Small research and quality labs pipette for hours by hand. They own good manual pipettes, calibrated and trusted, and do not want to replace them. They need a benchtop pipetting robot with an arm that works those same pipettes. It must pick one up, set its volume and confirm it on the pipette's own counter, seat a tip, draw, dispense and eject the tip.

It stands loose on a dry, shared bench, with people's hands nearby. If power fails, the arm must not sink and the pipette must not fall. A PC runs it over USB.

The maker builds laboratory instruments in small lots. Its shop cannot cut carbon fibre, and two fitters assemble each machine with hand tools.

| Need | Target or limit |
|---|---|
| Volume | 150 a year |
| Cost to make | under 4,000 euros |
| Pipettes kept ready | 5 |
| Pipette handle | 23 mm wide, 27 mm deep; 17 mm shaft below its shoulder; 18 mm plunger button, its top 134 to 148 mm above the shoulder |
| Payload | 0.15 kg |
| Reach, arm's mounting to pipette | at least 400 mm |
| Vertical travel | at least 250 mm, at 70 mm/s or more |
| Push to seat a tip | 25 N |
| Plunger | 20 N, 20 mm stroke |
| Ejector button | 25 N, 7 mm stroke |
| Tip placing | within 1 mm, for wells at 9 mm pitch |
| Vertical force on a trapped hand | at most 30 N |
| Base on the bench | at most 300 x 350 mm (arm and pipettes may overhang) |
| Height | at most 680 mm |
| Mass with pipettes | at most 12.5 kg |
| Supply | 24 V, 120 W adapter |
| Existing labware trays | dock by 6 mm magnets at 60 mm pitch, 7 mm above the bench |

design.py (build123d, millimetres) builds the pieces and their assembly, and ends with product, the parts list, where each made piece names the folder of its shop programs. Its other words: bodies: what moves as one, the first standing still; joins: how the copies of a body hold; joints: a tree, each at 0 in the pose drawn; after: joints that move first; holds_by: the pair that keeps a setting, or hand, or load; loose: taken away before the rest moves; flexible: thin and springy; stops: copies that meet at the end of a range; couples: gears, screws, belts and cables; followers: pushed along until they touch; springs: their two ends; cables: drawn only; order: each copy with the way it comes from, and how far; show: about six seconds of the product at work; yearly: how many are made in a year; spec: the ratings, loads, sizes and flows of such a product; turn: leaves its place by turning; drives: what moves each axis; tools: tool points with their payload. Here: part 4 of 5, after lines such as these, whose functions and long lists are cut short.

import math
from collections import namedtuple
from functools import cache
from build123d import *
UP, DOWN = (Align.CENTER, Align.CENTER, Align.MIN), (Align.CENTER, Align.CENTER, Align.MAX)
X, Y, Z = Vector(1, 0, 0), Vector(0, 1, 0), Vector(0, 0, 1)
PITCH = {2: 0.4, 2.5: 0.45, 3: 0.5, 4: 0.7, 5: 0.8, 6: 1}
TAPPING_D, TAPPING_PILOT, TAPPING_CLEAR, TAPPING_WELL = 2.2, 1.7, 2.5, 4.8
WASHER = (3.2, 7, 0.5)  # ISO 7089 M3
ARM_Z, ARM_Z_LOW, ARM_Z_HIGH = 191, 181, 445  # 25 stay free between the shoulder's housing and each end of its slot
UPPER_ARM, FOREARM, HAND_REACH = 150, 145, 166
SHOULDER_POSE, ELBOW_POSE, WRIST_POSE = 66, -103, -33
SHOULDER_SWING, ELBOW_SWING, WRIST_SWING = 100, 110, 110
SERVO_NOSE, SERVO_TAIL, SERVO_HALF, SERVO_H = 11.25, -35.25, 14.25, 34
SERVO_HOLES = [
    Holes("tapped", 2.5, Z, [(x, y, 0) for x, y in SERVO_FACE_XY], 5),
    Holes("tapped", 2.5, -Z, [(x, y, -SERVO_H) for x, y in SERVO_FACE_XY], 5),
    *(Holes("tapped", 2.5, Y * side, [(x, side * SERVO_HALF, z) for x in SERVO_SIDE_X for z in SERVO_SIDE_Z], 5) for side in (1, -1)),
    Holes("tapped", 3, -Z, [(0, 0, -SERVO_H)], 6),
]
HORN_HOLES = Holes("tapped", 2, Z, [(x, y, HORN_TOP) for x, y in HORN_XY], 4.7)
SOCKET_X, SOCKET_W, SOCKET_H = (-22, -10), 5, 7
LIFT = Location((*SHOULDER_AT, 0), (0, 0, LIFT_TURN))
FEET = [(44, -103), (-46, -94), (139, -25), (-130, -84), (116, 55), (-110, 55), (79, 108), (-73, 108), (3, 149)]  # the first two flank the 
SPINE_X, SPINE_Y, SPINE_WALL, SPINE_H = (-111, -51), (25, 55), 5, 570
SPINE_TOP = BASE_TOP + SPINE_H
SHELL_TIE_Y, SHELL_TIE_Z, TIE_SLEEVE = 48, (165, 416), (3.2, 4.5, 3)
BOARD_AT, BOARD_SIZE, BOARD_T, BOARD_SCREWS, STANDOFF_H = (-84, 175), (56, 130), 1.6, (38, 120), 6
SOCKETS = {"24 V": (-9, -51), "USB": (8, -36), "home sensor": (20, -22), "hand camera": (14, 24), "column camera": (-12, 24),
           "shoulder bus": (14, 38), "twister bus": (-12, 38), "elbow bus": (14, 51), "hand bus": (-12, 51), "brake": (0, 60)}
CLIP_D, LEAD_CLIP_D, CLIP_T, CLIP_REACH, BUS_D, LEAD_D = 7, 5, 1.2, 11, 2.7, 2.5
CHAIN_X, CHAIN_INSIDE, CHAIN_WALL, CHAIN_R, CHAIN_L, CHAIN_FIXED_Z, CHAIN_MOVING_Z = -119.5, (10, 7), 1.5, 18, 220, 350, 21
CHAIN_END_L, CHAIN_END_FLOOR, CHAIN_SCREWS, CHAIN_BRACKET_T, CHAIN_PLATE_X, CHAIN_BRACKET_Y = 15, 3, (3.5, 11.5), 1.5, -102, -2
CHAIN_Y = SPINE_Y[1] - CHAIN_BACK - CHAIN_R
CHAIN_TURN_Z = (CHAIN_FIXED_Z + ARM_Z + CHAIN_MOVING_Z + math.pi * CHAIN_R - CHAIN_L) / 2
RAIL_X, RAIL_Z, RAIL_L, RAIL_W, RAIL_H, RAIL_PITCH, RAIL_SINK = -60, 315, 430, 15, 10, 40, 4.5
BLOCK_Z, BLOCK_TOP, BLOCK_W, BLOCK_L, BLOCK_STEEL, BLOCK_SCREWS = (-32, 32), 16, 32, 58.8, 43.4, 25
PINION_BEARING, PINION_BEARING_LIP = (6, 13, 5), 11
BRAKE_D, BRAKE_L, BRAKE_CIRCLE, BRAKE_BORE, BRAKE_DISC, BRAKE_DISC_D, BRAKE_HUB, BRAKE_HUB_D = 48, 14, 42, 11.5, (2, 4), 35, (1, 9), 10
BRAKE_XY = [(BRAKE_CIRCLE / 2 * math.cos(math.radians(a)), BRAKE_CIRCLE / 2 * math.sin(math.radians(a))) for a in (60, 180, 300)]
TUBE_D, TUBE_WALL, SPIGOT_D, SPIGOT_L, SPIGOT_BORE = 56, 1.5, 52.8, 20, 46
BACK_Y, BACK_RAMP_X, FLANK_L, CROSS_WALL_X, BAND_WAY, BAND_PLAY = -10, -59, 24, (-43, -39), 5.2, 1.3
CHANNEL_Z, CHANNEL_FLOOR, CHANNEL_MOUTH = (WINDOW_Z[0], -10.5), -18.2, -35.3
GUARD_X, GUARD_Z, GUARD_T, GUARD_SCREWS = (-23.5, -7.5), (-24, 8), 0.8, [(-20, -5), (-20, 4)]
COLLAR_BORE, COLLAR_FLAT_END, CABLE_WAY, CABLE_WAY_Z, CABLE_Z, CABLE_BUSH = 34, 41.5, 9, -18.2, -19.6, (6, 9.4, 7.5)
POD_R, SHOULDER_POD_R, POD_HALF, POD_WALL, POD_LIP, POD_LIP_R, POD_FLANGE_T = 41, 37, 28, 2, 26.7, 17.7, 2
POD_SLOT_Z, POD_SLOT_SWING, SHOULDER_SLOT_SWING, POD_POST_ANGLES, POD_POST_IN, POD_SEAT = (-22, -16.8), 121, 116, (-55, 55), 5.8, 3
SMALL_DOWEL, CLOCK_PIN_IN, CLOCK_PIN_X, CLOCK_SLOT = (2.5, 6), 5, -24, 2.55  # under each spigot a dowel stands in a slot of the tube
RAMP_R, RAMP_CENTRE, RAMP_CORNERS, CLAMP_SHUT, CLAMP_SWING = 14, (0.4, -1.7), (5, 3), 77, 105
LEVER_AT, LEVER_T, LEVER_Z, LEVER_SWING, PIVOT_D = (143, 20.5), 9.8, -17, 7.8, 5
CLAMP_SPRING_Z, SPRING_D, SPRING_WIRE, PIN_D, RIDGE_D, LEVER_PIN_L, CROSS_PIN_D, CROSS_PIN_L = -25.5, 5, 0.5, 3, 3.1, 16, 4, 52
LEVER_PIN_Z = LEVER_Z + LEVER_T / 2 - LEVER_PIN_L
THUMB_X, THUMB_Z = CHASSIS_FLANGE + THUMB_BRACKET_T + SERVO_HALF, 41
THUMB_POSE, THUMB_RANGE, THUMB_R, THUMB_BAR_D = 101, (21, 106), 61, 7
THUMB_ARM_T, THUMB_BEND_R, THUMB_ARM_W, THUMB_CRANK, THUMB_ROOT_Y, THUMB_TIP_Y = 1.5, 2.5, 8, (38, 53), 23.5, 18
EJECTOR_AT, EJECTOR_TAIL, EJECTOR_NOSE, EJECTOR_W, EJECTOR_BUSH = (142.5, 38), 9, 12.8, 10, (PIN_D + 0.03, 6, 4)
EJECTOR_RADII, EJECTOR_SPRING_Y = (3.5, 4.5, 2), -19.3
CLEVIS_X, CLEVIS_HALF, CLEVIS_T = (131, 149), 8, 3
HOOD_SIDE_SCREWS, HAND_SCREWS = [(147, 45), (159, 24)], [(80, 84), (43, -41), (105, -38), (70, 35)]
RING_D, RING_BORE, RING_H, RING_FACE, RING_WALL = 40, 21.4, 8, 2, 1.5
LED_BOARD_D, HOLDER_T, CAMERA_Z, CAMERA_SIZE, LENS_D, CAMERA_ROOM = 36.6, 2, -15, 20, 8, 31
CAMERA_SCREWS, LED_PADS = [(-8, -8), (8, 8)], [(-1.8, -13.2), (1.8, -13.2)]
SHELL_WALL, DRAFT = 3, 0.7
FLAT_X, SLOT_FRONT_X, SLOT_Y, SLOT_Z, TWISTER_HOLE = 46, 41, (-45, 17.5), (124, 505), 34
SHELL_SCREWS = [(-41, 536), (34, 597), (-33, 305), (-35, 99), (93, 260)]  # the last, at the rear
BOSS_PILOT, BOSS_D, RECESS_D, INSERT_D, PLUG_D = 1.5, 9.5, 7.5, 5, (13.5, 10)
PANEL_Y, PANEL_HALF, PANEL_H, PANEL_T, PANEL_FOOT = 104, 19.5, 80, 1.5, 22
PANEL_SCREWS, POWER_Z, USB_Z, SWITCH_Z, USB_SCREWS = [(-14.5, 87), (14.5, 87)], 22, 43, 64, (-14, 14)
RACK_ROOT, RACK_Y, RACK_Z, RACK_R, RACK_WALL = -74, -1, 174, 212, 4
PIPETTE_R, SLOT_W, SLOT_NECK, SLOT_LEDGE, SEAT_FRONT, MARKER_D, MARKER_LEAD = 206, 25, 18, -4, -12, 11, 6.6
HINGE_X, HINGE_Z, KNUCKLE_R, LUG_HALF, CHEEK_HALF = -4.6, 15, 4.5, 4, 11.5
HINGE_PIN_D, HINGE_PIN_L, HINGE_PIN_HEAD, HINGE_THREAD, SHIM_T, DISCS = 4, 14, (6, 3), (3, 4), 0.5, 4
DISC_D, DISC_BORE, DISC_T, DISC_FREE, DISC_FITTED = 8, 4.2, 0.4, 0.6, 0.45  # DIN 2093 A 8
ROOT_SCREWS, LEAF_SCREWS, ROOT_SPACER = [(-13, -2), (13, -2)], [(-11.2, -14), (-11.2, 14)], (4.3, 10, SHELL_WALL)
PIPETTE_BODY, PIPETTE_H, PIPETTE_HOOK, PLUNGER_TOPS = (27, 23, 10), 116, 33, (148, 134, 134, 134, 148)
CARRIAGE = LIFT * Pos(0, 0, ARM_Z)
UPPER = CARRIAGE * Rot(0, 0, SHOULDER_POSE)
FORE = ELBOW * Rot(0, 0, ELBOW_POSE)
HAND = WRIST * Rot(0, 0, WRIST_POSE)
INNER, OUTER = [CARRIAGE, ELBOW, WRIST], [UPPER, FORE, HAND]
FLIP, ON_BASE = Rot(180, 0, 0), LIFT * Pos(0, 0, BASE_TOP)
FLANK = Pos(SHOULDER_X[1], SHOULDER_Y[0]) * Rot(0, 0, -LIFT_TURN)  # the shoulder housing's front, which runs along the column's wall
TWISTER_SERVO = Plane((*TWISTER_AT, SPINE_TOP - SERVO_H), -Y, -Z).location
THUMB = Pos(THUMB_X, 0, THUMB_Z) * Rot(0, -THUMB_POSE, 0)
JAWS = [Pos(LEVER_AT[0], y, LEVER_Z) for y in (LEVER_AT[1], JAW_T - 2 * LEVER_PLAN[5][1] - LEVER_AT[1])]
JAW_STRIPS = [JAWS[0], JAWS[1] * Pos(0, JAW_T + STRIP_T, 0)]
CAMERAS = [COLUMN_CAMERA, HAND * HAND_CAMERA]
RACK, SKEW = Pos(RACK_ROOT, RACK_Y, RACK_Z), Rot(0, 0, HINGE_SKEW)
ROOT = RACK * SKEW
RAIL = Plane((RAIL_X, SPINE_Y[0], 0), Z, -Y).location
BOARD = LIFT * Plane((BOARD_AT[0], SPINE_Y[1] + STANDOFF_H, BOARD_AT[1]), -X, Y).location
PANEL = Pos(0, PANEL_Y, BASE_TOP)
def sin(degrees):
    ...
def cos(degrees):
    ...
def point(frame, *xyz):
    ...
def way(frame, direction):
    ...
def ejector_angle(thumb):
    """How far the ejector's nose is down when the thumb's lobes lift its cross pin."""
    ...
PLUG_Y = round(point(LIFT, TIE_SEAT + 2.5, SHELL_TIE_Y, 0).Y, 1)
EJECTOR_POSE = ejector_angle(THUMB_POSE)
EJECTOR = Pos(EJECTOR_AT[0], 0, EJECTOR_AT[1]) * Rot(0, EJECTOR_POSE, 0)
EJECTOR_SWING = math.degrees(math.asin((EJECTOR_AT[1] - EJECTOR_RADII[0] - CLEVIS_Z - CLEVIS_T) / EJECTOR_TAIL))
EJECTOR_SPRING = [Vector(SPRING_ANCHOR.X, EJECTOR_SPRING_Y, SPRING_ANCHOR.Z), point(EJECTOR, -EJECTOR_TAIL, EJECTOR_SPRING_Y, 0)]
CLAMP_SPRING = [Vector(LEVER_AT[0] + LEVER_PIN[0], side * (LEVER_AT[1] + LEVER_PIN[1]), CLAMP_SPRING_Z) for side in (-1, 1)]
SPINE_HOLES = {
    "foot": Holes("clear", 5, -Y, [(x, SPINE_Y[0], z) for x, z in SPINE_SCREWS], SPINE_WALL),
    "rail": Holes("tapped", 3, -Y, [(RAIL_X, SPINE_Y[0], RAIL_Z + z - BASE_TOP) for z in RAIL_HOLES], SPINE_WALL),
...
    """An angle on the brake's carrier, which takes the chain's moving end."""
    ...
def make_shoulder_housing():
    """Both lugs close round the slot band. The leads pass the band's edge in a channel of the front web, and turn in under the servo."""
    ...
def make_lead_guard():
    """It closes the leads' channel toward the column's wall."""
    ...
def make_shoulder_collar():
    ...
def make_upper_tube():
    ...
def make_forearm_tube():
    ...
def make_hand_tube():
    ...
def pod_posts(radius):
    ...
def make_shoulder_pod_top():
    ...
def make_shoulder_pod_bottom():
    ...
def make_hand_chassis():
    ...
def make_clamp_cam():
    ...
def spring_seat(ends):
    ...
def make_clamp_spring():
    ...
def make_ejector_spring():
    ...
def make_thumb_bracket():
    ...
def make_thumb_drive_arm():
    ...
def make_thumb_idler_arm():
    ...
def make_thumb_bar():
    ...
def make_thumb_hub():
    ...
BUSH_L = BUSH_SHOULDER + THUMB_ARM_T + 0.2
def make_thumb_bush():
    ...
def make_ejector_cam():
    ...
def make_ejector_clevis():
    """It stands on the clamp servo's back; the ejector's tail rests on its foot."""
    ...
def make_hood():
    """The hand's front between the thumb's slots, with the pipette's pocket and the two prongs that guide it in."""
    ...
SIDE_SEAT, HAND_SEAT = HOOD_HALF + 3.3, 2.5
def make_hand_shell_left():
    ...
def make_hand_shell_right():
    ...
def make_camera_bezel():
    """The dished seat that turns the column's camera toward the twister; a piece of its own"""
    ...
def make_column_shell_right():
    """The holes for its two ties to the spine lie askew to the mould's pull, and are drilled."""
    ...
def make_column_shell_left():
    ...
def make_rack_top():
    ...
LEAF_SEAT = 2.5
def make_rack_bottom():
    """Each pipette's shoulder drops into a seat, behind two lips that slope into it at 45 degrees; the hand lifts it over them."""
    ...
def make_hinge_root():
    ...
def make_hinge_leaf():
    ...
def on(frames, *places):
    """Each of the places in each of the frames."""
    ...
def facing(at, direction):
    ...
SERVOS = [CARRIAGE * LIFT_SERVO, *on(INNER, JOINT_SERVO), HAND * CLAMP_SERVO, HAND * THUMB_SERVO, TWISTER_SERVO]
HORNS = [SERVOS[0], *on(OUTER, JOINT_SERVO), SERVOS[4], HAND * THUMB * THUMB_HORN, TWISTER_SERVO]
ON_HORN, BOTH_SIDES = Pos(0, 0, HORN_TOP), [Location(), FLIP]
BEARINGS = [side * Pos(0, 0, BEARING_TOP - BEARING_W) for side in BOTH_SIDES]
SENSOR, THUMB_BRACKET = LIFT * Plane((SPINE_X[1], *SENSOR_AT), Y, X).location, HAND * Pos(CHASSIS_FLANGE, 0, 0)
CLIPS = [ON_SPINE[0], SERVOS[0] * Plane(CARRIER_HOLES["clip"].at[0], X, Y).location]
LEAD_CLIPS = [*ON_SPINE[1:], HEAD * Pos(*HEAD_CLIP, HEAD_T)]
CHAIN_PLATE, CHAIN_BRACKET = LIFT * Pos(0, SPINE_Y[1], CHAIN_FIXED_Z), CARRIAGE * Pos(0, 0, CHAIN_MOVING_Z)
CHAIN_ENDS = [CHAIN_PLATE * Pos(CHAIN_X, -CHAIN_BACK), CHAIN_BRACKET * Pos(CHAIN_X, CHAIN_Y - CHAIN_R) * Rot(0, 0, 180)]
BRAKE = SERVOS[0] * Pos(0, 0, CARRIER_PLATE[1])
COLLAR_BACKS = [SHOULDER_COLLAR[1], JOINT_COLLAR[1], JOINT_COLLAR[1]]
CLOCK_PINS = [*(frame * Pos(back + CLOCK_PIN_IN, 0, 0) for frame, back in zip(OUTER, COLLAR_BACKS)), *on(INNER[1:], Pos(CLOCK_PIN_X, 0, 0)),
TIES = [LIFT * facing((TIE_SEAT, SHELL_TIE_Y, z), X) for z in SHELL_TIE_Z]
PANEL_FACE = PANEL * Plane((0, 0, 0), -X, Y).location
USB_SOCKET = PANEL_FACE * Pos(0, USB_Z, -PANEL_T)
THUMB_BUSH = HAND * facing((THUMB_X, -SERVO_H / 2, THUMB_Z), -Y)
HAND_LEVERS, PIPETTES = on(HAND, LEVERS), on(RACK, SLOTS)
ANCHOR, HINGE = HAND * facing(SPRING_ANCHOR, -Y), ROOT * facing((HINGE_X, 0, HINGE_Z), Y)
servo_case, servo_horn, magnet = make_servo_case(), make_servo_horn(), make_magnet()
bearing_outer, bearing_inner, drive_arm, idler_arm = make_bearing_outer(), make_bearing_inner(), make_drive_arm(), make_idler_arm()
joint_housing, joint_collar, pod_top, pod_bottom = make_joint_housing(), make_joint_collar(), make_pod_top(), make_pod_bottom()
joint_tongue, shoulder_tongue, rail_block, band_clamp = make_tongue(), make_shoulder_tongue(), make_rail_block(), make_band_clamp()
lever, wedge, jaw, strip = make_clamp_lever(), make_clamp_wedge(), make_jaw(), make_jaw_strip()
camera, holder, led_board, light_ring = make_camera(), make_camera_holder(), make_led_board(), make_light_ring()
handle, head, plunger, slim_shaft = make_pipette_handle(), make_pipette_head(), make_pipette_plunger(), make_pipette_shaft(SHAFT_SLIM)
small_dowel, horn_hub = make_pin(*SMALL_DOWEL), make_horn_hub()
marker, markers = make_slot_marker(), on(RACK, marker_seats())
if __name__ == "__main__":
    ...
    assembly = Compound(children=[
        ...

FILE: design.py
        *[place * make_chain_end() for place in CHAIN_ENDS],  # Chain end
        CHAIN_PLATE * make_chain_plate(),  # Chain plate-1
        CHAIN_BRACKET * make_chain_bracket(),  # Chain bracket-1
        *[place * make_screw("button", 3, 4) for place in on(CHAIN_ENDS, seats(CHAIN_END_HOLES, -CHAIN_BRACKET_T))],  # Chain end screw
        *[place * make_screw("button", 3, 6) for place in on(ON_BASE, seats(SPINE_HOLES["chain"], -CHAIN_BRACKET_T)) + on(CHAIN_BRACKET, seats(CHAIN_BRACKET_HOLES[0]))],  # Chain bracket screw
        PANEL * make_connector_panel(),  # Connector panel-1
        *[PANEL * place * make_screw("button", 4, 8) for place in seats(PANEL_HOLES["base"])],  # Panel screw
        PANEL_FACE * Pos(0, POWER_Z, 0) * make_power_socket(),  # Power socket-1
        PANEL_FACE * Pos(0, POWER_Z, 0) * make_power_contacts(),  # Power socket contacts-1
        PANEL_FACE * Pos(0, POWER_Z, 2 - PANEL_T) * make_power_nut(),  # Power socket nut-1
        USB_SOCKET * make_usb_socket(),  # USB socket-1
        *[PANEL * place * make_screw("button", 3, 6) for place in seats(PANEL_HOLES["usb"])],  # USB socket screw
        PANEL_FACE * Pos(0, SWITCH_Z, 0) * make_rocker_switch(),  # Main switch-1
        Location() * make_column_shell_right(),  # Column shell right-1
        Location() * make_column_shell_left(),  # Column shell left-1
        *[facing((BOSS_PILOT, y, z), X) * make_sleeve(4, INSERT_D, 6, DOWN) for y, z in SHELL_SCREWS],  # Shell insert
        *[facing((BOSS_PILOT + SHELL_WALL, y, z), X) * make_screw("cap", 4, 8) for y, z in SHELL_SCREWS],  # Shell screw
        *[place * make_sleeve(*TIE_SLEEVE, DOWN) for place in TIES],  # Shell tie sleeve
        *[place * make_sleeve(*WASHER) for place in TIES],  # Shell tie washer
        *[place * Pos(0, 0, WASHER[2]) * make_screw("button", 3, 8) for place in TIES],  # Shell tie screw
        *[facing((FLAT_X, PLUG_Y, z), X) * make_screw_cap() for z in SHELL_TIE_Z],  # Screw cap
        Location() * make_camera_bezel(),  # Camera bezel-1
        *[place * holder for place in CAMERAS],  # Camera holder
        *[place * camera for place in on(CAMERAS, Pos(0, 0, CAMERA_Z))],  # Camera
        *[place * make_screw("tapping", TAPPING_D, 6.5) for place in on(CAMERAS, [Pos(x, y, CAMERA_Z - BOARD_T) * FLIP for x, y in CAMERA_SCREWS])],  # Camera screw

        *[place * led_board for place in on(CAMERAS, Pos(0, 0, -RING_H))],  # LED board
        *[place * light_ring for place in CAMERAS],  # Light ring
        *[SERVOS[k] * servo_case for k in (0, 1, 2, 3, 6)],  # Servo case
        *[HORNS[k] * servo_horn for k in (0, 1, 2, 3, 6)],  # Servo horn
        *[place * servo_case for place in SERVOS[4:6]],  # Hand servo case
        *[place * servo_horn for place in HORNS[4:6]],  # Hand servo horn
        *[CARRIAGE * Pos(0, 0, z) * RAIL * rail_block for z in BLOCK_Z],  # Rail block
        CARRIAGE * make_carriage(),  # Carriage-1
        *[CARRIAGE * place * make_screw("cap", 3, 8) for place in seats(CARRIAGE_HOLES["blocks"])],  # Block screw
        SERVOS[0] * make_lift_bracket(),  # Lift bracket-1
        *[SERVOS[0] * place * make_screw("button", 2.5, 6) for place in seats(LIFT_BRACKET_HOLES)],  # Lift servo screw
        SERVOS[0] * make_brake_carrier(),  # Brake carrier-1
        *[CARRIAGE * place * make_pin(PIN_D, 14) for place in seats(CARRIAGE_HOLES["carrier"], 5)],  # Carrier dowel
        *[SERVOS[0] * place * make_screw("cap", 3, 25) for place in seats(CARRIER_HOLES["carriage"])],  # Lift bracket screw
        BRAKE * Pos(0, 0, -PINION_BEARING[2]) * make_pinion_bearing_outer(),  # Pinion bearing outer ring-1
        BRAKE * Pos(0, 0, -PINION_BEARING[2]) * make_pinion_bearing_inner(),  # Pinion bearing inner ring-1
        BRAKE * make_brake_body(),  # Brake body-1
        BRAKE * make_brake_rotor(),  # Brake rotor-1
        *[BRAKE * Pos(x, y, BRAKE_L) * make_screw("button", 3, 20) for x, y in BRAKE_XY],  # Brake screw
        SERVOS[0] * ON_HORN * make_pinion(),  # Pinion-1
        *[SERVOS[0] * ON_HORN * place * make_screw("cap", 2, 16) for place in seats(PINION_HOLES)],  # Pinion screw
        CARRIAGE * make_shoulder_housing(),  # Shoulder housing-1
        *[CARRIAGE * place * make_pin(4, 10) for place in seats(CARRIAGE_HOLES["dowels"], 5)],  # Carriage dowel
        *[CARRIAGE * place * make_screw("cap", 4, 12) for place in seats(SHOULDER_HOLES["pad"])],  # Shoulder housing screw
        *[CARRIAGE * place * make_screw("button", 2.5, 6) for place in seats(SHOULDER_HOLES["servo"])],  # Shoulder servo screw
        CARRIAGE * FLANK * make_lead_guard(),  # Lead guard-1
        *[CARRIAGE * place * make_screw("button", 2.5, 6) for place in seats(SHOULDER_HOLES["guard"], -GUARD_T)],  # Guard screw
        CARRIAGE * make_shoulder_pod_top(),  # Shoulder pod top-1
        CARRIAGE * make_shoulder_pod_bottom(),  # Shoulder pod bottom-1
        *[CARRIAGE * place * make_screw("cap", 2.5, 8) for place in seats(SHOULDER_HOLES["pod"], -POD_FLANGE_T)],  # Pod flange screw
        *[place * joint_housing for place in INNER[1:]],  # Joint housing
        *[place * make_screw("cap", 2.5, 8) for place in on(INNER[1:], seats(HOUSING_HOLES))],  # Joint servo screw
        *[place * pod_top for place in INNER[1:]],  # Pod top
        *[place * pod_bottom for place in INNER[1:]],  # Pod bottom
        *[frame * Pos(x, y, -POD_SEAT) * FLIP * make_screw("tapping", TAPPING_D, 9.5) for frame, r in zip(INNER, (SHOULDER_POD_R, POD_R, POD_R)) for x, y in pod_posts(r)],  # Pod screw
        *[place * bearing_outer for place in on(INNER, BEARINGS)],  # Bearing outer ring
        *[place * bearing_inner for place in on(OUTER, BEARINGS)],  # Bearing inner ring
        *[place * horn_hub for place in OUTER],  # Horn hub
        *[place * drive_arm for place in OUTER],  # Drive arm
        *[place * idler_arm for place in on(OUTER, FLIP)],  # Idler arm
        *[place * make_screw("sunk", 2, 12) for place in on(OUTER, seats(HORN_HUB_HOLES["horn"]))],  # Horn screw
        *[place * make_screw("sunk", 2.5, 8) for place in on(OUTER, seats(FORK_HOLES["hub"]))],  # Drive arm screw
        *[place * make_screw("sunk", 3, 12) for place in on(on(OUTER, BOTH_SIDES), seats(FORK_HOLES["collar"]))],  # Fork screw
        *[place * shoulder_tongue for place in on(UPPER, BOTH_SIDES)],  # Shoulder tongue
        *[place * joint_tongue for place in on(OUTER[1:], BOTH_SIDES)],  # Tongue
        UPPER * make_shoulder_collar(),  # Shoulder collar-1
        *[place * joint_collar for place in OUTER[1:]],  # Joint collar
        UPPER * make_upper_tube(),  # Upper arm tube-1
        FORE * make_forearm_tube(),  # Forearm tube-1
        HAND * make_hand_tube(),  # Hand tube-1
        HAND * make_hand_chassis(),  # Hand chassis-1
        *[place * Pos(0, 0, 0.1 - TUBE_D / 2) * small_dowel for place in CLOCK_PINS],  # Tube dowel
        *[frame * Plane((back - CABLE_BUSH[2], 0, CABLE_WAY_Z), Z, X).location * make_cable_bush() for frame, back in zip(OUTER, COLLAR_BACKS)],  # Cable bush
        *[HAND * place * make_screw("sunk", 2.5, 10) for place in seats(CHASSIS_HOLES["servo"])],  # Clamp servo screw
        SERVOS[4] * make_clamp_cam(),  # Clamp cam-1
        *[SERVOS[4] * place * make_screw("cap", 2, 16) for place in seats(CAM_HOLES)],  # Clamp cam screw
        *[place * lever for place in HAND_LEVERS],  # Clamp lever
        *[HAND * place * make_shoulder_screw() for place in seats(CHASSIS_HOLES["levers"])],  # Lever pivot
        *[place * wedge for place in HAND_LEVERS],  # Clamp wedge
        *[place * make_screw("sunk", 2.5, 10) for place in on(HAND_LEVERS, seats(LEVER_HOLES["wedge"]))],  # Wedge screw
        *[place * small_dowel for place in on(HAND_LEVERS, seats(LEVER_HOLES["dowel"], SMALL_DOWEL[1] / 2 + 0.3))],  # Wedge dowel
        *[place * jaw for place in on(HAND, JAWS)],  # Jaw
        *[place * strip for place in on(HAND, JAW_STRIPS)],  # Jaw strip
        *[place * make_screw("button", 2.5, 6) for place in on(HAND_LEVERS, seats(JAW_HOLES))],  # Jaw screw
        *[HAND * Pos(p.X, p.Y, LEVER_PIN_Z) * make_lever_pin() for p in CLAMP_SPRING[::-1]],  # Lever pin
        HAND * spring_seat(CLAMP_SPRING) * make_clamp_spring(),  # Clamp spring-1
        THUMB_BRACKET * make_thumb_bracket(),  # Thumb bracket-1
        *[THUMB_BRACKET * place * make_screw("button", 3, 8) for place in seats(THUMB_BRACKET_HOLES["chassis"])],  # Thumb bracket screw
        *[THUMB_BRACKET * place * make_screw("button", 2.5, 6) for place in seats(THUMB_BRACKET_HOLES["servo"])],  # Thumb servo screw
        HORNS[5] * ON_HORN * make_thumb_hub(),  # Thumb hub-1
        HAND * THUMB * make_thumb_drive_arm(),  # Thumb drive arm-1
        HAND * THUMB * make_thumb_idler_arm(),  # Thumb idler arm-1
        *[HORNS[5] * ON_HORN * place * make_screw("cap", 2, 10) for place in seats(THUMB_HUB_HOLES, -THUMB_ARM_T)],  # Thumb hub screw
        HAND * THUMB * facing((THUMB_R, 0, 0), Y) * make_thumb_bar(),  # Thumb bar-1
        *[HAND * THUMB * facing((THUMB_R, side * (THUMB_TIP_Y + THUMB_ARM_T), 0), Y * side) * make_screw("button", 3, 8) for side in (1, -1)],  # Thumb bar screw
        THUMB_BUSH * make_thumb_bush(),  # Thumb bush-1
        THUMB_BUSH * Pos(0, 0, BUSH_L) * make_sleeve(*WASHER),  # Bush washer-1
        THUMB_BUSH * Pos(0, 0, BUSH_L + WASHER[2]) * make_screw("button", 3, 12),  # Bush screw-1
        HAND * make_ejector_clevis(),  # Ejector clevis-1
        *[HAND * place * make_screw("cap", 2.5, 6) for place in seats(CLEVIS_HOLES["servo"])],  # Clevis screw
        HAND * EJECTOR * make_ejector_cam(),  # Ejector cam-1
        *[HAND * EJECTOR * facing((0, side * EJECTOR_W / 2, 0), Y * side) * make_sleeve(*EJECTOR_BUSH, DOWN) for side in (1, -1)],  # Ejector bush
        HAND * facing((EJECTOR_AT[0], -CLEVIS_HALF, EJECTOR_AT[1]), Y) * make_pin(PIN_D, 2 * CLEVIS_HALF),  # Ejector pivot-1
        HAND * EJECTOR * facing((-EJECTOR_TAIL, -CROSS_PIN_L / 2, 0), Y) * make_necked_pin(CROSS_PIN_D, CROSS_PIN_L, CROSS_PIN_L / 2 + EJECTOR_SPRING_Y),  # Ejector cross pin-1
        HAND * spring_seat(EJECTOR_SPRING) * make_ejector_spring(),  # Ejector spring-1
        ANCHOR * Pos(0, 0, 8) * make_screw("cap", 2.5, 12),  # Spring anchor-1
        ANCHOR * make_nut(2.5, 5, 2),  # Anchor nut-1
        HAND * make_hood(),  # Hood-1
        *[HAND * place * make_screw("button", 2.5, 8) for place in seats(HOOD_HOLES)],  # Hood screw
        HAND * make_hand_shell_left(),  # Hand shell left-1
        HAND * make_hand_shell_right(),  # Hand shell right-1
        *[HAND * facing((x, side * SIDE_SEAT, z), Y * side) * make_screw("tapping", TAPPING_D, 9.5) for side in (1, -1) for x, z in HOOD_SIDE_SCREWS],  # Hand side screw
        *[HAND * facing((x, -HAND_SEAT, z), -Y) * make_screw("tapping", TAPPING_D, 9.5) for x, z in HAND_SCREWS],  # Hand shell screw
        ROOT * make_hinge_root(),  # Hinge root-1
        *[ROOT * facing((0, y, z), X) * make_sleeve(*ROOT_SPACER) for y, z in ROOT_SCREWS],  # Hinge spacer
        *[ROOT * place * make_screw("sunk", 4, 20) for place in seats(ROOT_HOLES["column"])],  # Hinge root screw
        ROOT * make_hinge_leaf(),  # Hinge leaf-1
        HINGE * Pos(0, 0, STACK_TOP) * make_hinge_pin(),  # Hinge pin-1
        *[HINGE * Pos(0, 0, y) * make_sleeve(HINGE_PIN_D + 0.1, DISC_D, SHIM_T) for y in (LUG_HALF, CHEEK_GAP[0], STACK_TOP - SHIM_T)],  # Hinge shim
        *[HINGE * Pos(0, 0, LUG_HALF + SHIM_T + (k + 0.5) * DISC_FITTED) * BOTH_SIDES[k % 2] * make_disc_spring() for k in range(DISCS)],  # Disc spring
        RACK * make_rack_top(),  # Rack top-1
        RACK * make_rack_bottom(),  # Rack bottom-1
        *[ROOT * place * make_screw("button", 3, 8) for place in seats(LEAF_HOLES["rack"], -LEAF_SEAT)],  # Hinge leaf screw
        markers[0] * marker,  # Blue marker-1
        *[place * marker for place in markers[1:3]],  # Green marker
        *[place * marker for place in markers[3:]],  # Red marker
        *[place * handle for place in PIPETTES],  # Pipette handle
        *[place * head for place in PIPETTES],  # Pipette head
        *[place * Pos(0, 0, top) * plunger for place, top in zip(PIPETTES, PLUNGER_TOPS)],  # Pipette plunger
        PIPETTES[0] * make_pipette_shaft(SHAFT_LONG),  # Pipette long shaft-1
        *[PIPETTES[k] * slim_shaft for k in (1, 2)],  # Pipette shaft
        PIPETTES[3] * make_pipette_shaft(SHAFT_STEEL),  # Pipette steel shaft-1
        PIPETTES[4] * make_pipette_shaft(SHAFT_SHORT),  # Pipette short shaft-1
    ])


# ---- The product

def copies(name, first, last=None):
    """copies("Pin", 3): Pin-1 to Pin-3; copies("Pin", 3, 4): Pin-3 and Pin-4."""
    return [f"{name}-{k}" for k in (range(first, last + 1) if last else range(1, first + 1))]


def nth(name, each, k):
    """The copies of the k-th joint, camera or lever."""
    return copies(name, each * k + 1, each * (k + 1))


def xyz(vector):
    return [round(v, 3) for v in vector]


def at(frame, *place):
    return xyz(point(frame, *place))


def along(frame, direction):
    return xyz(way(frame, Vector(direction).normalized()))


def threads(*rows):
    return [{"male": False, "d": row.d, "pitch": PITCH[row.d], "from": xyz(p), "to": xyz(Vector(p) - row.up * row.depth)} for row in rows for p in row.at]


def made(names, material, finish):
    return {name: {"folder": name.lower().replace(" ", "_"), "material": material, "finish": finish} for name in names}


def unit(name, material, finish, grams, **more):
    return {"bought": name, "material": material, "finish": finish, "grams": grams, **more}


def put(names, frame=Location(), source=Z, travel=40):
    return {"put": [names] if isinstance(names, str) else names, "from": along(frame, source), "travel": travel}


def put_by(name, frame, *moves):
    return {"put": [name] if isinstance(name, str) else name, "path": [xyz(way(frame, move)) for move in moves]}


def group(name, first, *steps):
    return {"group": name, "steps": [{"put": [first] if isinstance(first, str) else first}, *steps]}


def servo(k):
    """Lift, shoulder, elbow, wrist, clamp, thumb and twister, from 1."""
    return [f"Hand servo {part}-{k - 4}" if k in (5, 6) else f"Servo {part}-{min(k, 5)}" for part in ("case", "horn")]


def inner_pieces(k):
    return [f"Servo case-{k + 2}", *nth("Bearing outer ring", 2, k), *nth("Pod screw", 2, k)] + ([f"Joint housing-{k}", f"Pod top-{k}", f"Pod bottom-{k}", f"Tube dowel-{k + 3}", *nth("Joint servo screw", 2, k - 1)] if k else [])


def outer_pieces(k):
    return [f"Servo horn-{k + 2}", f"Drive arm-{k + 1}", f"Idler arm-{k + 1}", *nth("Bearing inner ring", 2, k), *nth("Horn screw", 4, k), *nth("Fork screw", 4, k), COLLARS[k], TUBES[k], *TONGUES[k],
            f"Tube dowel-{k + 1}", f"Cable bush-{k + 1}", f"Horn hub-{k + 1}", *nth("Drive arm screw", 4, k)]


def camera_pieces(k):
    return [f"{name}-{k + 1}" for name in ("Camera holder", "Camera", "LED board", "Light ring")] + nth("Camera screw", 2, k)


def lever_pieces(k):
    return [f"{name}-{k + 1}" for name in ("Clamp lever", "Clamp wedge", "Wedge screw", "Wedge dowel", "Jaw", "Jaw strip", "Lever pin")] + nth("Jaw screw", 2, k)


def pipette_pieces(k):
    return [f"Pipette handle-{k + 1}", f"Pipette head-{k + 1}", SHAFTS[k], f"Pipette plunger-{k + 1}"]


def fit_servo(k):
    """The servo goes into its window low and rises into the bearing's bore. Its side screws are tightened last, once the hub has drawn it onto the bearing's axis."""
    screws = nth("Joint servo screw", 2, k - 1) if k else copies("Shoulder servo screw", 2)
    rings = lambda n: [f"Bearing outer ring-{2 * k + n}", f"Bearing inner ring-{2 * k + n}"]
    return [put(rings(1), travel=10), put(rings(2), source=-Z, travel=10), put_by(servo(k + 2), INNER[k], (0, 0, -4.5), (0, 50, 0)),
            put(f"Horn hub-{k + 1}", travel=15), put(nth("Horn screw", 4, k), travel=20), put(screws, INNER[k], -Y, 25)]


def build_collar(k):
    return group(f"collar {k + 1}", COLLARS[k], put(f"Tube dowel-{k + 1}", source=-Z, travel=10), put(f"Cable bush-{k + 1}", OUTER[k], -X, 20))


def build_link(k):
    """The dowels set both spigots' roll and the link's length; the glue cures on a plate that holds both axes upright."""
    frame = INNER[k + 1]
    return [build_collar(k), group(f"housing {k + 1}", f"Joint housing-{k + 1}", put(f"Tube dowel-{k + 4}", source=-Z, travel=10), *fit_servo(k + 1)),
            group(f"link {k + 1}", TUBES[k], put(f"@collar {k + 1}", frame, -X, 30), put(f"@housing {k + 1}", frame, X, 60))]


def close_pod(k):
    """Once the link is on the robot, and its servo is plugged in through the housing's notch."""
    return [put(f"Pod top-{k}"), put(f"Pod bottom-{k}", source=-Z), put(nth("Pod screw", 2, k), source=-Z, travel=25)]


def close_joint(k, link):
    """The drive arm's spigot drops into the hub, and the idler's journal slides into its bearing."""
    fork = nth("Fork screw", 4, k)
    return [put(f"@{link}", OUTER[k], X, 40), put(f"Drive arm-{k + 1}", travel=20), put(f"Idler arm-{k + 1}", source=-Z, travel=20), put(nth("Drive arm screw", 4, k), travel=20),
            put(fork[:2], travel=20), put(fork[2:], source=-Z, travel=20), put(TONGUES[k][0], travel=15), put(TONGUES[k][1], source=-Z, travel=15)]


def build_camera(k):
    frame = CAMERAS[k]
    return group(f"camera {k + 1}", f"Camera holder-{k + 1}", put(f"Camera-{k + 1}", frame, -Z, 20), put(nth("Camera screw", 2, k), frame, -Z, 15),
                 put(f"LED board-{k + 1}", frame, Z, 15), put(f"Light ring-{k + 1}", frame, Z, 15))


def build_lever(k):
    frame = HAND_LEVERS[k]
    return group(f"lever {k + 1}", f"Clamp lever-{k + 1}", put(f"Lever pin-{k + 1}", source=-Z, travel=15), put(f"Wedge dowel-{k + 1}", frame, -Y, 10),
                 put(f"Clamp wedge-{k + 1}", frame, -Y, 15), put(f"Wedge screw-{k + 1}", frame, Y, 15),
                 put(f"Jaw-{k + 1}", frame, -Y, 15), put(nth("Jaw screw", 2, k), frame, -Y, 15), put(f"Jaw strip-{k + 1}", frame, -Y, 15))


def cable(d, *legs, finish="black rubber"):
    """Each leg: a body, its frame, then points with the cable's direction there."""
    return {"d": d, "finish": finish, "through": [[body, at(frame, *p), along(frame, heading)] for body, frame, *points in legs for p, heading in points]}


LINKS, SWINGS = ["carriage", "upper arm", "forearm", "hand"], [SHOULDER_POSE, ELBOW_POSE, WRIST_POSE]
SOCKET_Y, SOCKET_Z = SERVO_HALF - SOCKET_W / 2, 2.5 - SERVO_H / 2
BOWS, BOW_STEP = {1: Vector(-76, 0, 0), 2: Vector(-71, 8, -12)}, 6  # crests of the camera lead's bows before elbow and wrist; the bus lead's stand higher


def out_side(k):
    return -1 if SWINGS[k] > 0 else 1


def into_link(k, lane):
    """Out of the pod's slot and through the collar's bush: a bus lead at each side, the camera's between and below them."""
    front = COLLAR_BACKS[k] - CABLE_BUSH[2]
    y, z = 1.4 * lane, CABLE_WAY_Z + (0.8 if lane else -1.6)
    rise = 0.8 * abs(lane)
    return (LINKS[k + 1], OUTER[k], ((20, 2.8 * lane, CABLE_Z), X), ((front - 4.5, 1.8 * lane, z - rise), (1, -0.12 * lane, rise / 3)), ((front, y, z), X), ((COLLAR_BACKS[k] + 1, y, z), X))


def bus_out(k):
    side = out_side(k)
    return [(LINKS[k], INNER[k], ((SOCKET_X[0] + 1, side * SOCKET_Y, SOCKET_Z - 0.8), (1, 0, -0.55)), ((-7, side * (SOCKET_Y - 1.5), CABLE_Z), (1, -0.35 * side, 0))), into_link(k, side)]


def bus_in(k):
    y = -out_side(k) * SOCKET_Y
    return (LINKS[k], INNER[k], ((-60, 0.7 * y, -16.5), X), ((-44, 0.85 * y, -17.8), (1, 0, -0.15)), ((-30, y, -19.3), X), ((SOCKET_X[1] - 1, y, SOCKET_Z - 0.8), (1, 0, 0.55)))


def passing(k, lane):
    """Under a joint's servo, close to its axis, and on into the next link. A bow in the tube before it pays out as the joint straightens."""
    start = [(BOWS[k] + Z * BOW_STEP * abs(lane), X), ((-44, 2.8 * lane, CABLE_Z), X)] if k else []
    return [(LINKS[k], INNER[k], *start, ((-10, 2.8 * lane, CABLE_Z), X)), into_link(k, lane)]


def from_board(name, heading=Y):
    x, y = SOCKETS[name]
    rise = Vector(x, y, BOARD_T + 15) + heading * 10
    return ("frame", BOARD, ((x, y, BOARD_T), Z), (tuple(rise), heading))


def to_board(name, pin):
    x, y = SOCKETS[name][0] + 2 * pin, SOCKETS[name][1]
    return ("frame", BOARD, ((x, -BOARD_SIZE[1] / 2 - 4, BOARD_T + 13), (0, 1, 0.2)), ((x, y - 7, BOARD_T + 15), Y), ((x, y, BOARD_T), -Z))


def behind_spine(x):
    """Past the shells' rear boss."""
    return ("frame", LIFT, ((x, SPINE_Y[1] + 10, SHELL_SCREWS[-1][1] + 4), Z))


def in_clip(clip, d):
    """The middle of a P-clip's loop, in the lift's frame."""
    return point(LIFT.inverse() * clip, -CLIP_REACH, 0, d / 2 + CLIP_T)


def in_lane(lane, across, *points):
    """One lead of a bundle, from points of the bundle's middle with their headings; its lane is measured across the bundle."""
    return [(Vector(p) + across * lane[0] + Vector(heading).normalized().cross(across) * lane[1], heading) for p, heading in points]


def chain_loop():
    """The chain's middle line."""
    rear, front = CHAIN_Y + CHAIN_R, CHAIN_Y - CHAIN_R
    return [*(((CHAIN_X, rear, z), -Z) for z in (CHAIN_FIXED_Z, CHAIN_TURN_Z + 25, CHAIN_TURN_Z)), ((CHAIN_X, CHAIN_Y, CHAIN_TURN_Z - CHAIN_R), -Y), ((CHAIN_X, front, CHAIN_TURN_Z), Z)]


def through_chain(k):
    """The k-th of five leads: up behind the spine, through its clip, round the chain in two layers, and through the carriage's clip."""
    ring, layer = (2.25 * cos(18 + 72 * k), 2.25 * sin(18 + 72 * k)), [(2.8, 1.2), (0, 1.2), (-2.8, 1.2), (-1.4, -1.2), (1.4, -1.2)][k]
    fixed, moving = (in_clip(clip, CLIP_D) for clip in CLIPS)
    rear, front, top, end = CHAIN_Y + CHAIN_R, CHAIN_Y - CHAIN_R, CHAIN_FIXED_Z + CHAIN_END_L, ARM_Z + CHAIN_MOVING_Z + CHAIN_END_L
    return [behind_spine(fixed.X + 2 * ring[0]),
            ("frame", LIFT, *in_lane(ring, X, *((fixed + Z * z, Z) for z in (-22, -5, 5))), *in_lane(ring, Z, (fixed + (-14, 0.5, 19), -X)),
             *in_lane(ring, -X, ((CHAIN_X, rear + 6, fixed.Z + 4), (0, -0.5, -1))),
             *in_lane(layer, -X, ((CHAIN_X, rear, top), -Z), *chain_loop())),
            ("carriage", LIFT, *in_lane(layer, -X, ((CHAIN_X, front, end - 3), Z), ((CHAIN_X + 2, front - 11, end + 8), (0.35, -1, 0))),
             *in_lane(ring, -Y, (moving + (-17, 0, 1.5), (1, -0.2, -0.15)), (moving - X * 5, X), (moving + X * 5, X)))]

def past_band(k):
    """The k-th of four leads: down the front of the shoulder housing's back, along its channel behind the guard, and in beside or under the servo."""
    x, y, z = BACK_RAMP_X - 4 - 2.9 * k, CHANNEL_FLOOR - 1.5, CHANNEL_Z[1] - 1.6 - 2.8 * k
    inward = [[((-24, -16, z), (1, 0.15, 0))], [((-29.5, -16.8, -17.5), (1, 0.8, -0.5)), ((-22, -7.5, CABLE_Z), (1, 0.8, 0))],
              [((-30.5, -16, -19.6), (1, 1.2, -0.2)), ((-23, -4.5, CABLE_Z), (1, 0.8, 0))], [((-30, -15.5, z), (1, 2, 0)), ((-24, -2, CABLE_Z), (1, 1, 0))]]
    from_clip = [((-76.5, BACK_Y - 3, 45 - 3 * k), (1, -0.2, -0.5))] if k else []
    return ("carriage", CARRIAGE, *from_clip, ((x, BACK_Y - 2.2, 22), -Z), ((x, BACK_Y - 2.2, 2), -Z), ((BACK_RAMP_X + 2.5, y + 2, z + 1), (1, -0.7, -0.3)), ((-47, y - 0.2, z), X),
            ((CHANNEL_MOUTH - 1 + 0.6 * k, y, z), (1, 0.1, 0)), *inward[k])


def up_spine(k):
    """The k-th of three leads that stay, through the lower clip behind the spine."""
    lane, low = (1.45 * cos(30 + 120 * k), 1.45 * sin(30 + 120 * k)), in_clip(LEAD_CLIPS[0], LEAD_CLIP_D)
    return [behind_spine(low.X + 2 * lane[0]), ("frame", LIFT, *in_lane(lane, X, *((low + Z * z, Z) for z in (-40, -5, 5))))]


def over_head(side):
    """One of two leads: through the upper clip and over the twister's bracket, clear of the raised brake."""
    high, over = (in_clip(clip, LEAD_CLIP_D) for clip in LEAD_CLIPS[1:])
    return ("frame", LIFT, *in_lane((1.3 * side, 0), X, *((high + Z * z, Z) for z in (-40, -5, 5)), ((high.X, high.Y + 2, SPINE_TOP + 1), Z), ((high.X, high.Y - 7, over.Z + 1), -Y),
                                    (over + (0, 32, -1.8), -Y), (over + Y * 5, -Y), (over - Y * 5, -Y)))


def led_lead(k, body):
    y = LED_PADS[0][1]
    return cable(1.2, (body, CAMERAS[k], ((0, -2.5, CAMERA_Z - 3.3), (0, -1, -0.4)), ((0, y + 3.7, CAMERA_Z - 3.8), (0, -1, 0.1)), ((0, y, CAMERA_Z + 0.5), Z), ((0, y, -RING_H), Z)), finish="red rubber")


def arm_pose(slot, back=0.0):
    """Shoulder, elbow and wrist that bring the jaws to a slot, or so far short of it."""
    wrist = point(LIFT.inverse() * slot, -HAND_REACH - back, 0, 0)
    heading, span = way(LIFT.inverse() * slot, X), math.hypot(wrist.X, wrist.Y)
    elbow = -math.degrees(math.acos((span**2 - UPPER_ARM**2 - FOREARM**2) / (2 * UPPER_ARM * FOREARM)))
    shoulder = math.degrees(math.atan2(wrist.Y, wrist.X) - math.atan2(FOREARM * sin(elbow), UPPER_ARM + FOREARM * cos(elbow)))
    turn = (math.degrees(math.atan2(heading.Y, heading.X)) - shoulder - elbow + 180) % 360 - 180
    return {"shoulder": round(shoulder - SHOULDER_POSE, 2), "elbow": round(elbow - ELBOW_POSE, 2), "wrist": round(turn - WRIST_POSE, 2)}


def carry(lift, swing, seconds, **more):
    """The hand with the first pipette in it, so far above and round from the rack."""
    return {"move": {"lift": GRIP_LIFT + lift, "shoulder": arm_pose(PIPETTES[0])["shoulder"] + swing, "pipette 1.slide": lift, "pipette 1.turn": swing, **more}, "seconds": seconds}


def press(stroke):
    """The thumb with the plunger so far down."""
    bar = RACK_Z + SLOT_LEDGE + PLUNGER_TOPS[0] - ARM_Z - GRIP_LIFT - stroke + THUMB_BAR_D / 2 + 0.2
    return {"thumb": round(THUMB_POSE - math.degrees(math.asin((bar - THUMB_Z) / THUMB_R)), 1), "plunger": stroke}


def hinge(name, parent, body, frame, axis=Z, place=(0, 0, 0), **more):
    return {"name": name, "type": "hinge", "on": parent, "moves": body, "at": at(frame, *place), "axis": along(frame, axis), **more}


COLLARS, TUBES = ["Shoulder collar-1", "Joint collar-1", "Joint collar-2"], ["Upper arm tube-1", "Forearm tube-1", "Hand tube-1"]
TONGUES = [copies("Shoulder tongue", 2), copies("Tongue", 2), copies("Tongue", 3, 4)]
SHAFTS = ["Pipette long shaft-1", "Pipette shaft-1", "Pipette shaft-2", "Pipette steel shaft-1", "Pipette short shaft-1"]
MARKERS = ["Blue marker-1", *copies("Green marker", 2), *copies("Red marker", 2)]
GRIP_LIFT, THUMB_READY = 47, 20
SERVO_RATED, SERVO_STALL, SERVO_SPEED = 1, 3, 120  # N m, N m, degrees a second as the controller runs it
HAND_SERVO_RATED, HAND_SERVO_STALL = 1.4, 4.1
SERVO = "smart bus servo 24 V 1.15 A, 212:1 metal gearbox, 3 N m stall, 12-bit absolute encoder, RS-485"
HAND_SERVO = "smart bus servo 24 V 1.15 A, 353:1 metal gearbox, 4.1 N m stall, 12-bit absolute encoder, RS-485"
SPRING_BRAKE = "slim spring-applied holding brake 0.6 N m, 24 V 6 W, 48 x 14, 6 mm D bore"
SMALL_BEARING = "deep groove ball bearing 686ZZ 6 x 13 x 5"
LIFT_PLUGS = [(-47.5, y, 93) for y in (-11.5, 11.5)]
CHAIN = "plastic cable chain 10 x 7 inside, R18, 22 links of 10, with two end brackets"
GUIDE = "profile rail and carriage miniature 15, long, 430 long, 6.37 kN"
BEARING = "flanged thin ball bearing F6704ZZ 20 x 27 x 4"
PIPETTE = "manual single-channel pipette, adjustable volume"
POWER_SOCKET = "DC barrel socket, panel 5.5 x 2.5, M12, 24 V 5 A"
ALUMINIUM, STAINLESS = "aluminium 6061-T6", "stainless steel 304"
STANDARD_PARTS = {
    "FOOT 20x2": ["Foot"], "FOOT 12x6": ["Lower stop"], "FOOT 10x3": ["Upper stop"], "MAGNET 6x3": ["Docking magnet"], "SWITCH rocker": ["Main switch"],
    "INSERT M4x6": ["Shell insert"], "ISO7089 M3": ["Bush washer", "Shell tie washer"], "ISO4032 M2.5": ["Anchor nut"],
    "ISO2338 5x16": ["Base dowel"], "ISO2338 4x10": ["Carriage dowel", "Rack bracket dowel"], "ISO2338 3x14": ["Carrier dowel"], "ISO2338 3x16": ["Ejector pivot"], "ISO2338 2.5x6": ["Tube dowel", "Wedge dowel"],
    "ISO4762 M2x10": ["Twister hub screw", "Thumb hub screw"], "ISO4762 M2x16": ["Pinion screw", "Clamp cam screw"],
    "ISO4762 M2.5x6": ["Clevis screw"], "ISO4762 M2.5x8": ["Pod flange screw", "Joint servo screw"], "ISO4762 M2.5x12": ["Spring anchor"],
    "ISO4762 M3x8": ["Block screw"], "ISO4762 M3x10": ["Rail screw", "Sensor screw"], "ISO4762 M3x25": ["Lift bracket screw"], "ISO4762 M4x8": ["Shell screw"],
    "ISO4762 M4x12": ["Gear rack screw", "Shoulder housing screw"], "ISO4762 M5x16": ["Spine screw"], "ISO4762 M6x16": ["Rack bracket screw"],
    "ISO7380 M2.5x6": ["Lift servo screw", "Shoulder servo screw", "Guard screw", "Thumb servo screw", "Jaw screw"], "ISO7380 M2.5x8": ["Band screw", "Hood screw"],
    "ISO7380 M3x4": ["Chain end screw"], "ISO7380 M3x5": ["Board screw"], "ISO7380 M3x6": ["USB socket screw", "Chain bracket screw"],
    "ISO7380 M3x8": ["Shell tie screw", "Thumb bracket screw", "Thumb bar screw", "Hinge leaf screw"], "ISO7380 M3x12": ["Bush screw"], "ISO7380 M3x20": ["Brake screw"], "ISO7380 M4x8": ["Clip screw", "Panel screw"],
    "ISO10642 M2x12": ["Horn screw"], "ISO10642 M2.5x8": ["Twister servo screw", "Drive arm screw"], "ISO10642 M2.5x10": ["Clamp servo screw", "Wedge screw"], "ISO10642 M3x12": ["Twister bracket screw", "Fork screw"],
    "ISO10642 M4x20": ["Hinge root screw"], "ISO10642 M6x20": ["Base screw"],
    "TAPPING 2.2x6.5": ["Camera screw"], "TAPPING 2.2x9.5": ["Pod screw", "Hand side screw", "Hand shell screw"],
}

product = {
    "name": "Benchtop pipetting robot with lift, three-joint arm, gripping hand, knob twister and five-slot pipette rack",
    "yearly": 150,
    "pieces": {
        **made(["Base plate", "Jaw", "Band clamp", "Connector panel", "Chain plate", "Chain bracket", "Lead guard"], STAINLESS, "stainless steel"),
        **made(["Thumb drive arm", "Thumb idler arm"], "stainless steel 420", "stainless steel"),
        **made(["Thumb bar"], "stainless steel 303", "stainless steel"),
        **made(["Foot bracket", "Rack bracket", "Twister bracket", "Lift bracket", "Brake carrier", "Joint housing", "Horn hub", "Drive arm", "Idler arm", "Shoulder collar", "Joint collar", "Hand chassis",
                "Clamp cam", "Clamp lever", "Ejector cam", "Ejector clevis", "Thumb bracket", "Hinge root", "Hinge leaf"], ALUMINIUM, "aluminium"),
        **made(["Spine", "Carriage", "Shoulder housing", "Twister hub"], ALUMINIUM, "black anodised"),
        **made(["Gear rack", "Pinion"], "steel C45", "blackened steel"),
        **made(["Thumb hub", "Thumb bush"], "brass C360", "brass"),
        **made(["Clamp spring", "Ejector spring"], "spring steel", "steel"),
        **made(["Upper arm tube", "Forearm tube", "Hand tube"], "phenolic laminate", "black plastic"),
        **made(["Column shell right", "Column shell left"], "ABS", "white plastic"),
        **made(["Shoulder pod top", "Shoulder pod bottom", "Pod top", "Pod bottom", "Shoulder tongue", "Tongue", "Hood", "Hand shell left", "Hand shell right",
                "Rack top", "Rack bottom", "Camera bezel"], "PA12", "white paint"),
        **made(["Camera holder"], "PA12", "white plastic"),
        **made(["Front plate"], "PA12", "black paint"),
        **made(["Clamp wedge"], "acetal (POM)", "black plastic"),
        **made(["Light ring"], "acrylic", "#f1efdf plastic"),
        **made(["Twister cup"], "rubber NBR", "black rubber"),
        **made(["Jaw strip"], "silicone", "#a3202c rubber"),  # 40 Shore A; 80 N a jaw squeeze it 0.8
        **made(["Main board", "LED board"], "FR4", "green plastic"),
        "Slot band": {"folder": "slot_band", "material": "PP", "finish": "black plastic", "flexible": True},
        **{name: {"bought": size} for size, names in STANDARD_PARTS.items() for name in names},
        "Servo case": unit(SERVO, "aluminium", "black plastic", 76, threads=threads(*SERVO_HOLES)),
        "Servo horn": unit(SERVO, "aluminium", "aluminium", 6, threads=threads(HORN_HOLES)),
        "Hand servo case": unit(HAND_SERVO, "aluminium", "black plastic", 76, threads=threads(*SERVO_HOLES)),
        "Hand servo horn": unit(HAND_SERVO, "aluminium", "aluminium", 6, threads=threads(HORN_HOLES)),
        "Brake body": unit(SPRING_BRAKE, "steel", "zinc steel", 112),
        "Brake rotor": unit(SPRING_BRAKE, "steel", "dark grey", 8),
        "Pinion bearing outer ring": unit(SMALL_BEARING, "bearing steel", "ground steel", 1.7),
        "Pinion bearing inner ring": unit(SMALL_BEARING, "bearing steel", "ground steel", 1),
        "Rail": unit(GUIDE, "bearing steel", "blackened steel", 456),
        "Rail block": unit(GUIDE, "bearing steel", "ground steel", 92, threads=threads(BLOCK_HOLES)),
        "Bearing outer ring": unit(BEARING, "bearing steel", "ground steel", 3.6),
        "Bearing inner ring": unit(BEARING, "bearing steel", "ground steel", 2.8),
        "Lever pivot": unit("shoulder screw 5 x 10, M4, 12.9", "alloy steel 12.9", "blackened steel", 4, threads=[{"male": True, "d": 4, "pitch": PITCH[4], "from": [0, 0, -2], "to": [0, 0, -8]}]),
        "Lever pin": unit("grooved pin with neck DIN 1469, 3 x 16", "steel", "steel", 0.85),
        "Ejector cross pin": unit("pivot pin with ring groove, 4 x 52, hardened 45 HRC", "hardened steel", "ground steel", 5),
        "Ejector bush": unit("oil-filled sintered bronze bush 3 x 6 x 4", "sintered bronze", "bronze", 0.56),
        "Hinge pin": unit("shoulder screw 4 x 14, M3, A2", "stainless steel", "stainless steel", 2.2,
                          threads=[{"male": True, "d": 3, "pitch": PITCH[3], "from": [0, 0, -HINGE_PIN_L], "to": [0, 0, -HINGE_PIN_L - HINGE_THREAD[1]]}]),
        "Hinge spacer": unit("round spacer 4.3 x 10 x 3, steel", "steel", "zinc steel", 1.5),
        "Shell tie sleeve": unit("compression limiter sleeve 3.2 x 4.5 x 3, brass", "brass", "brass", 0.2),
        "Disc spring": unit("disc spring DIN 2093 A, 8 x 4.2 x 0.4, 210 N", "spring steel 51CrV4", "phosphated, dark grey", 0.11, flexible=True),
        "Hinge shim": unit("shim ring DIN 988, 4 x 8 x 0.5", "spring steel", "steel", 0.15),
        "Cable bush": unit("slit rubber grommet sleeve 6 for a 9 mm hole, 7.5 long", "rubber", "black rubber", 0.35),
        "Standoff": unit("male-female hexagon standoff M3 x 6 + 6, 5.5 across flats, brass", "brass", "brass", 1.41,
                         threads=[{"male": True, "d": 3, "pitch": PITCH[3], "from": [0, 0, -0.75], "to": [0, 0, -STANDOFF_STUD]}, *threads(STANDOFF_HOLE)]),
        "Cable clip": unit("nylon P-clip 7 mm, 10 wide, M4, black", "pa6", "black plastic", 0.7, flexible=True),
        "Lead clip": unit("nylon P-clip 5 mm, 10 wide, M4, black", "pa6", "black plastic", 0.6, flexible=True),
        "Chain end": unit(CHAIN, "pa6", "black plastic", 1.5, threads=threads(CHAIN_END_HOLES)),
        "Power socket": unit(POWER_SOCKET, "pa6, glass-filled", "black plastic", 2.01, threads=[{"male": True, "d": POWER_NECK, "pitch": 1, "from": [0, 0, -POWER_L], "to": [0, 0, 0]}]),
        "Power socket contacts": unit(POWER_SOCKET, "brass, nickel-plated", "nickel", 0.55),
        "Power socket nut": unit(POWER_SOCKET, "brass, nickel-plated", "nickel", 2.07, threads=[{"male": False, "d": POWER_NECK, "pitch": 1, "from": [0, 0, -2 - POWER_NUT[1]], "to": [0, 0, -2]}]),
        "USB socket": unit("USB 2.0 type B panel socket with two M3 ears, 5 V 1 A", "PVC", "black plastic", 8, threads=threads(USB_HOLES)),
        "Home sensor": unit("inductive proximity sensor 8 x 7.5 x 16, top sensing 2.5 mm, 12 V NPN", "PBT", "dark grey plastic", 5),
        "Camera": unit("USB 2.0 board camera module 20 x 20 with lens, 5 V 0.8 W", "FR4", "black plastic", 4),
        "Screw cap": unit("finned push-in screw cover cap 10, soft polyethylene", "LDPE", "white plastic", 0.2, flexible=True),
        **{f"{colour} marker": unit("self-adhesive domed marker button 11", "polyurethane", f"{shade} plastic", 0.2) for colour, shade in (("Blue", "#1d47b8"), ("Green", "#12805a"), ("Red", "#cf2233"))},
        "Pipette handle": unit(PIPETTE, "PP", "#e4e6f0 plastic", 55, prop=True),
        "Pipette head": unit(PIPETTE, "PP", "#232465 plastic", 9, prop=True),
        "Pipette plunger": unit(PIPETTE, "PP", "#232465 plastic", 8, prop=True),
        "Pipette long shaft": unit(PIPETTE, "PVDF", "#e4e6f0 plastic", 16, prop=True),
        "Pipette shaft": unit(PIPETTE, "PVDF", "#e4e6f0 plastic", 10, prop=True),
        "Pipette short shaft": unit(PIPETTE, "PVDF", "#e4e6f0 plastic", 9, prop=True),
        "Pipette steel shaft": unit(PIPETTE, "stainless steel", "stainless steel", 12, prop=True),
    },
    "bodies": {
        "frame": ["Base plate-1"],
        "carriage": [*inner_pieces(0), "Carriage-1", "Servo case-1", "Lift bracket-1", "Shoulder housing-1", "Shoulder pod top-1", "Shoulder pod bottom-1", *copies("Rail block", 2),
                     *copies("Block screw", 8), *copies("Lift servo screw", 4), *copies("Lift bracket screw", 2), *copies("Carriage dowel", 2), *copies("Shoulder housing screw", 4),
                     *copies("Shoulder servo screw", 2), *copies("Pod flange screw", 3), "Brake carrier-1", *copies("Carrier dowel", 2), "Pinion bearing outer ring-1", "Brake body-1",
                     *copies("Brake screw", 3), "Cable clip-2", "Clip screw-2", "Chain bracket-1", "Chain end-2", *copies("Chain end screw", 3, 4), *copies("Chain bracket screw", 3, 4),
                     "Lead guard-1", *copies("Guard screw", 2)],
        "pinion": ["Servo horn-1", "Pinion-1", *copies("Pinion screw", 4), "Pinion bearing inner ring-1", "Brake rotor-1"],
        "upper arm": outer_pieces(0) + inner_pieces(1),
        "forearm": outer_pieces(1) + inner_pieces(2),
        "hand": [*outer_pieces(2), *camera_pieces(1), "Hand chassis-1", "Tube dowel-6", *copies("Hand servo case", 2), "Thumb bracket-1", "Thumb bush-1", "Bush washer-1", "Bush screw-1", "Ejector clevis-1",
                 "Ejector pivot-1", "Spring anchor-1", "Anchor nut-1", "Clamp spring-1", "Ejector spring-1", "Hood-1", "Hand shell left-1", "Hand shell right-1", *copies("Clamp servo screw", 4),
                 *copies("Lever pivot", 2), *copies("Thumb bracket screw", 4), *copies("Thumb servo screw", 4), *copies("Clevis screw", 2), *copies("Hood screw", 2),
                 *copies("Hand side screw", 4), *copies("Hand shell screw", len(HAND_SCREWS))],
        "clamp cam": ["Hand servo horn-1", "Clamp cam-1", *copies("Clamp cam screw", 4)],
        "left jaw": lever_pieces(0),
        "right jaw": lever_pieces(1),
        "thumb": ["Hand servo horn-2", "Thumb hub-1", "Thumb drive arm-1", "Thumb idler arm-1", "Thumb bar-1", *copies("Thumb hub screw", 4), *copies("Thumb bar screw", 2)],
        "ejector": ["Ejector cam-1", "Ejector cross pin-1", *copies("Ejector bush", 2)],
        "twister": ["Servo horn-5", "Twister hub-1", "Twister cup-1", *copies("Twister hub screw", 4)],
        "rack": ["Hinge leaf-1", "Hinge pin-1", *copies("Hinge shim", 3), *copies("Disc spring", DISCS), "Rack top-1", "Rack bottom-1", *copies("Hinge leaf screw", 2), *MARKERS],
        "pipette 1": pipette_pieces(0)[:3],
        "plunger": pipette_pieces(0)[3:],
        **{f"pipette {k + 1}": pipette_pieces(k) for k in range(1, 5)},
    },
    "joins": [
        *([name, "Base plate-1", "glue"] for name in [*copies("Foot", len(FEET)), *copies("Docking magnet", 6), "Front plate-1"]),
        # A retaining compound keeps the plain pins in
        *([name, "Base plate-1", "glue"] for name in copies("Base dowel", 2)),
        *([name, "Carriage-1", "glue"] for name in [*copies("Carriage dowel", 2), *copies("Carrier dowel", 2)]),
        *([name, "Rack bracket-1", "glue"] for name in copies("Rack bracket dowel", 2)),
        *([name, spigot, "glue"] for name, spigot in zip(copies("Tube dowel", 6), [*COLLARS, *copies("Joint housing", 2), "Hand chassis-1"])),
        *([f"Wedge dowel-{k}", f"Clamp lever-{k}", "glue"] for k in (1, 2)),
        ["Ejector pivot-1", "Ejector clevis-1", "glue"], ["Ejector cross pin-1", "Ejector cam-1", "glue"], *([name, "Ejector cam-1", "press"] for name in copies("Ejector bush", 2)),
        ["Lower stop-1", "Foot bracket-1", "glue"], ["Upper stop-1", "Twister bracket-1", "glue"], ["Twister cup-1", "Twister hub-1", "press"], ["Main switch-1", "Connector panel-1", "snap"],
        *([name, "Column shell left-1", "press"] for name in copies("Shell insert", 5)),  # melted in with a hot tip
        *([name, "Column shell right-1", "press"] for name in copies("Screw cap", 2)),
        ["Camera bezel-1", "Column shell left-1", "glue"], ["Camera holder-1", "Camera bezel-1", "glue"], ["Camera holder-2", "Hand shell left-1", "glue"],
        *([f"{name}-{k}", f"Camera holder-{k}", "glue"] for k in (1, 2) for name in ("LED board", "Light ring")),
        *([name, housing, "press"] for k, housing in enumerate(["Shoulder housing-1", *copies("Joint housing", 2)]) for name in nth("Bearing outer ring", 2, k)),
        ["Pinion bearing outer ring-1", "Brake carrier-1", "press"],
        # The inner rings slide on; a weak retaining compound, which sets once all is screwed tight, keeps them from creeping
        *([f"Bearing inner ring-{2 * k + n}", f"{shaft}-{k + 1}", "glue"] for k in range(3) for n, shaft in ((1, "Horn hub"), (2, "Idler arm"))),
        ["Pinion bearing inner ring-1", "Pinion-1", "glue"],
        *([cover, f"{arm} arm-{k + 1}", "snap"] for k in range(3) for cover, arm in zip(TONGUES[k], ("Drive", "Idler"))),
        *([pipe, end, "glue"] for pipe, *ends in zip(TUBES, COLLARS, [*copies("Joint housing", 2), "Hand chassis-1"]) for end in ends),
        *([f"Lever pin-{k}", f"Clamp lever-{k}", "press"] for k in (1, 2)), *([f"Jaw strip-{k}", f"Jaw-{k}", "glue"] for k in (1, 2)),
        *([name, ring, "press"] for name, ring in zip(copies("Cable bush", 3), COLLARS)),
        ["Rack top-1", "Rack bottom-1", "glue"], *([name, "Rack top-1", "glue"] for name in [*MARKERS, "Hinge leaf-1"]),
    ],
    "joints": [
        {"name": "lift", "type": "slide", "on": "frame", "moves": "carriage", "at": at(CARRIAGE, RAIL_X, SPINE_Y[0] - RAIL_H / 2, 0), "axis": [0, 0, 1], "range": [ARM_Z_LOW - ARM_Z, ARM_Z_HIGH - ARM_Z]},
        hinge("pinion", "carriage", "pinion", SERVOS[0]),
        *(hinge(name, LINKS[k], LINKS[k + 1], INNER[k], range=[-swing - SWINGS[k], swing - SWINGS[k]])
          for k, (name, swing) in enumerate((("shoulder", SHOULDER_SWING), ("elbow", ELBOW_SWING), ("wrist", WRIST_SWING)))),
        hinge("clamp", "hand", "clamp cam", SERVOS[4], range=[0, CLAMP_SWING]),
        *(hinge(name, "hand", name, frame, -Z, range=[0, LEVER_SWING]) for name, frame in zip(("left jaw", "right jaw"), HAND_LEVERS)),
        hinge("thumb", "hand", "thumb", HAND * THUMB, Y, range=[THUMB_POSE - THUMB_RANGE[1], THUMB_POSE - THUMB_RANGE[0]]),
        hinge("ejector", "hand", "ejector", HAND * EJECTOR, Y, range=[round(-EJECTOR_SWING - EJECTOR_POSE, 1), round(ejector_angle(THUMB_RANGE[1]) - EJECTOR_POSE, 1)]),
        # A knob is in the twister's cup with the shoulder at -3, the elbow at -106.5 and the wrist at -97 from straight; the finger hook then lies beside the column's ridge
        hinge("twister", "frame", "twister", TWISTER_SERVO),
        hinge("rack", "frame", "rack", ROOT, Y, (HINGE_X, 0, HINGE_Z), range=[0, 90], holds_by=["Hinge shim-1", "Hinge root-1"]),  # its screw draws up the disc springs for 0.3 N m; it is folded empty
        {"name": "pipette 1", "type": "turn-slide", "on": "rack", "moves": "pipette 1", "at": at(CARRIAGE, 0, 0, 0), "axis": [0, 0, 1], "range": {"slide": [0, 620], "turn": [0, 70]}, "loose": True,
         "after": {"pipette 1.slide": 150}},
        {"name": "plunger", "type": "slide", "on": "pipette 1", "moves": "plunger", "at": at(PIPETTES[0], 0, 0, 100), "axis": [0, 0, -1], "range": [0, 20], "holds_by": ["Pipette plunger-1", "Pipette handle-1"]},
        *({"name": f"pipette {k + 1}", "type": "slide", "on": "rack", "moves": f"pipette {k + 1}", "at": at(PIPETTES[k], 0, 0, 0), "axis": [0, 0, 1], "range": [0, 620], "loose": True} for k in range(1, 5)),
    ],
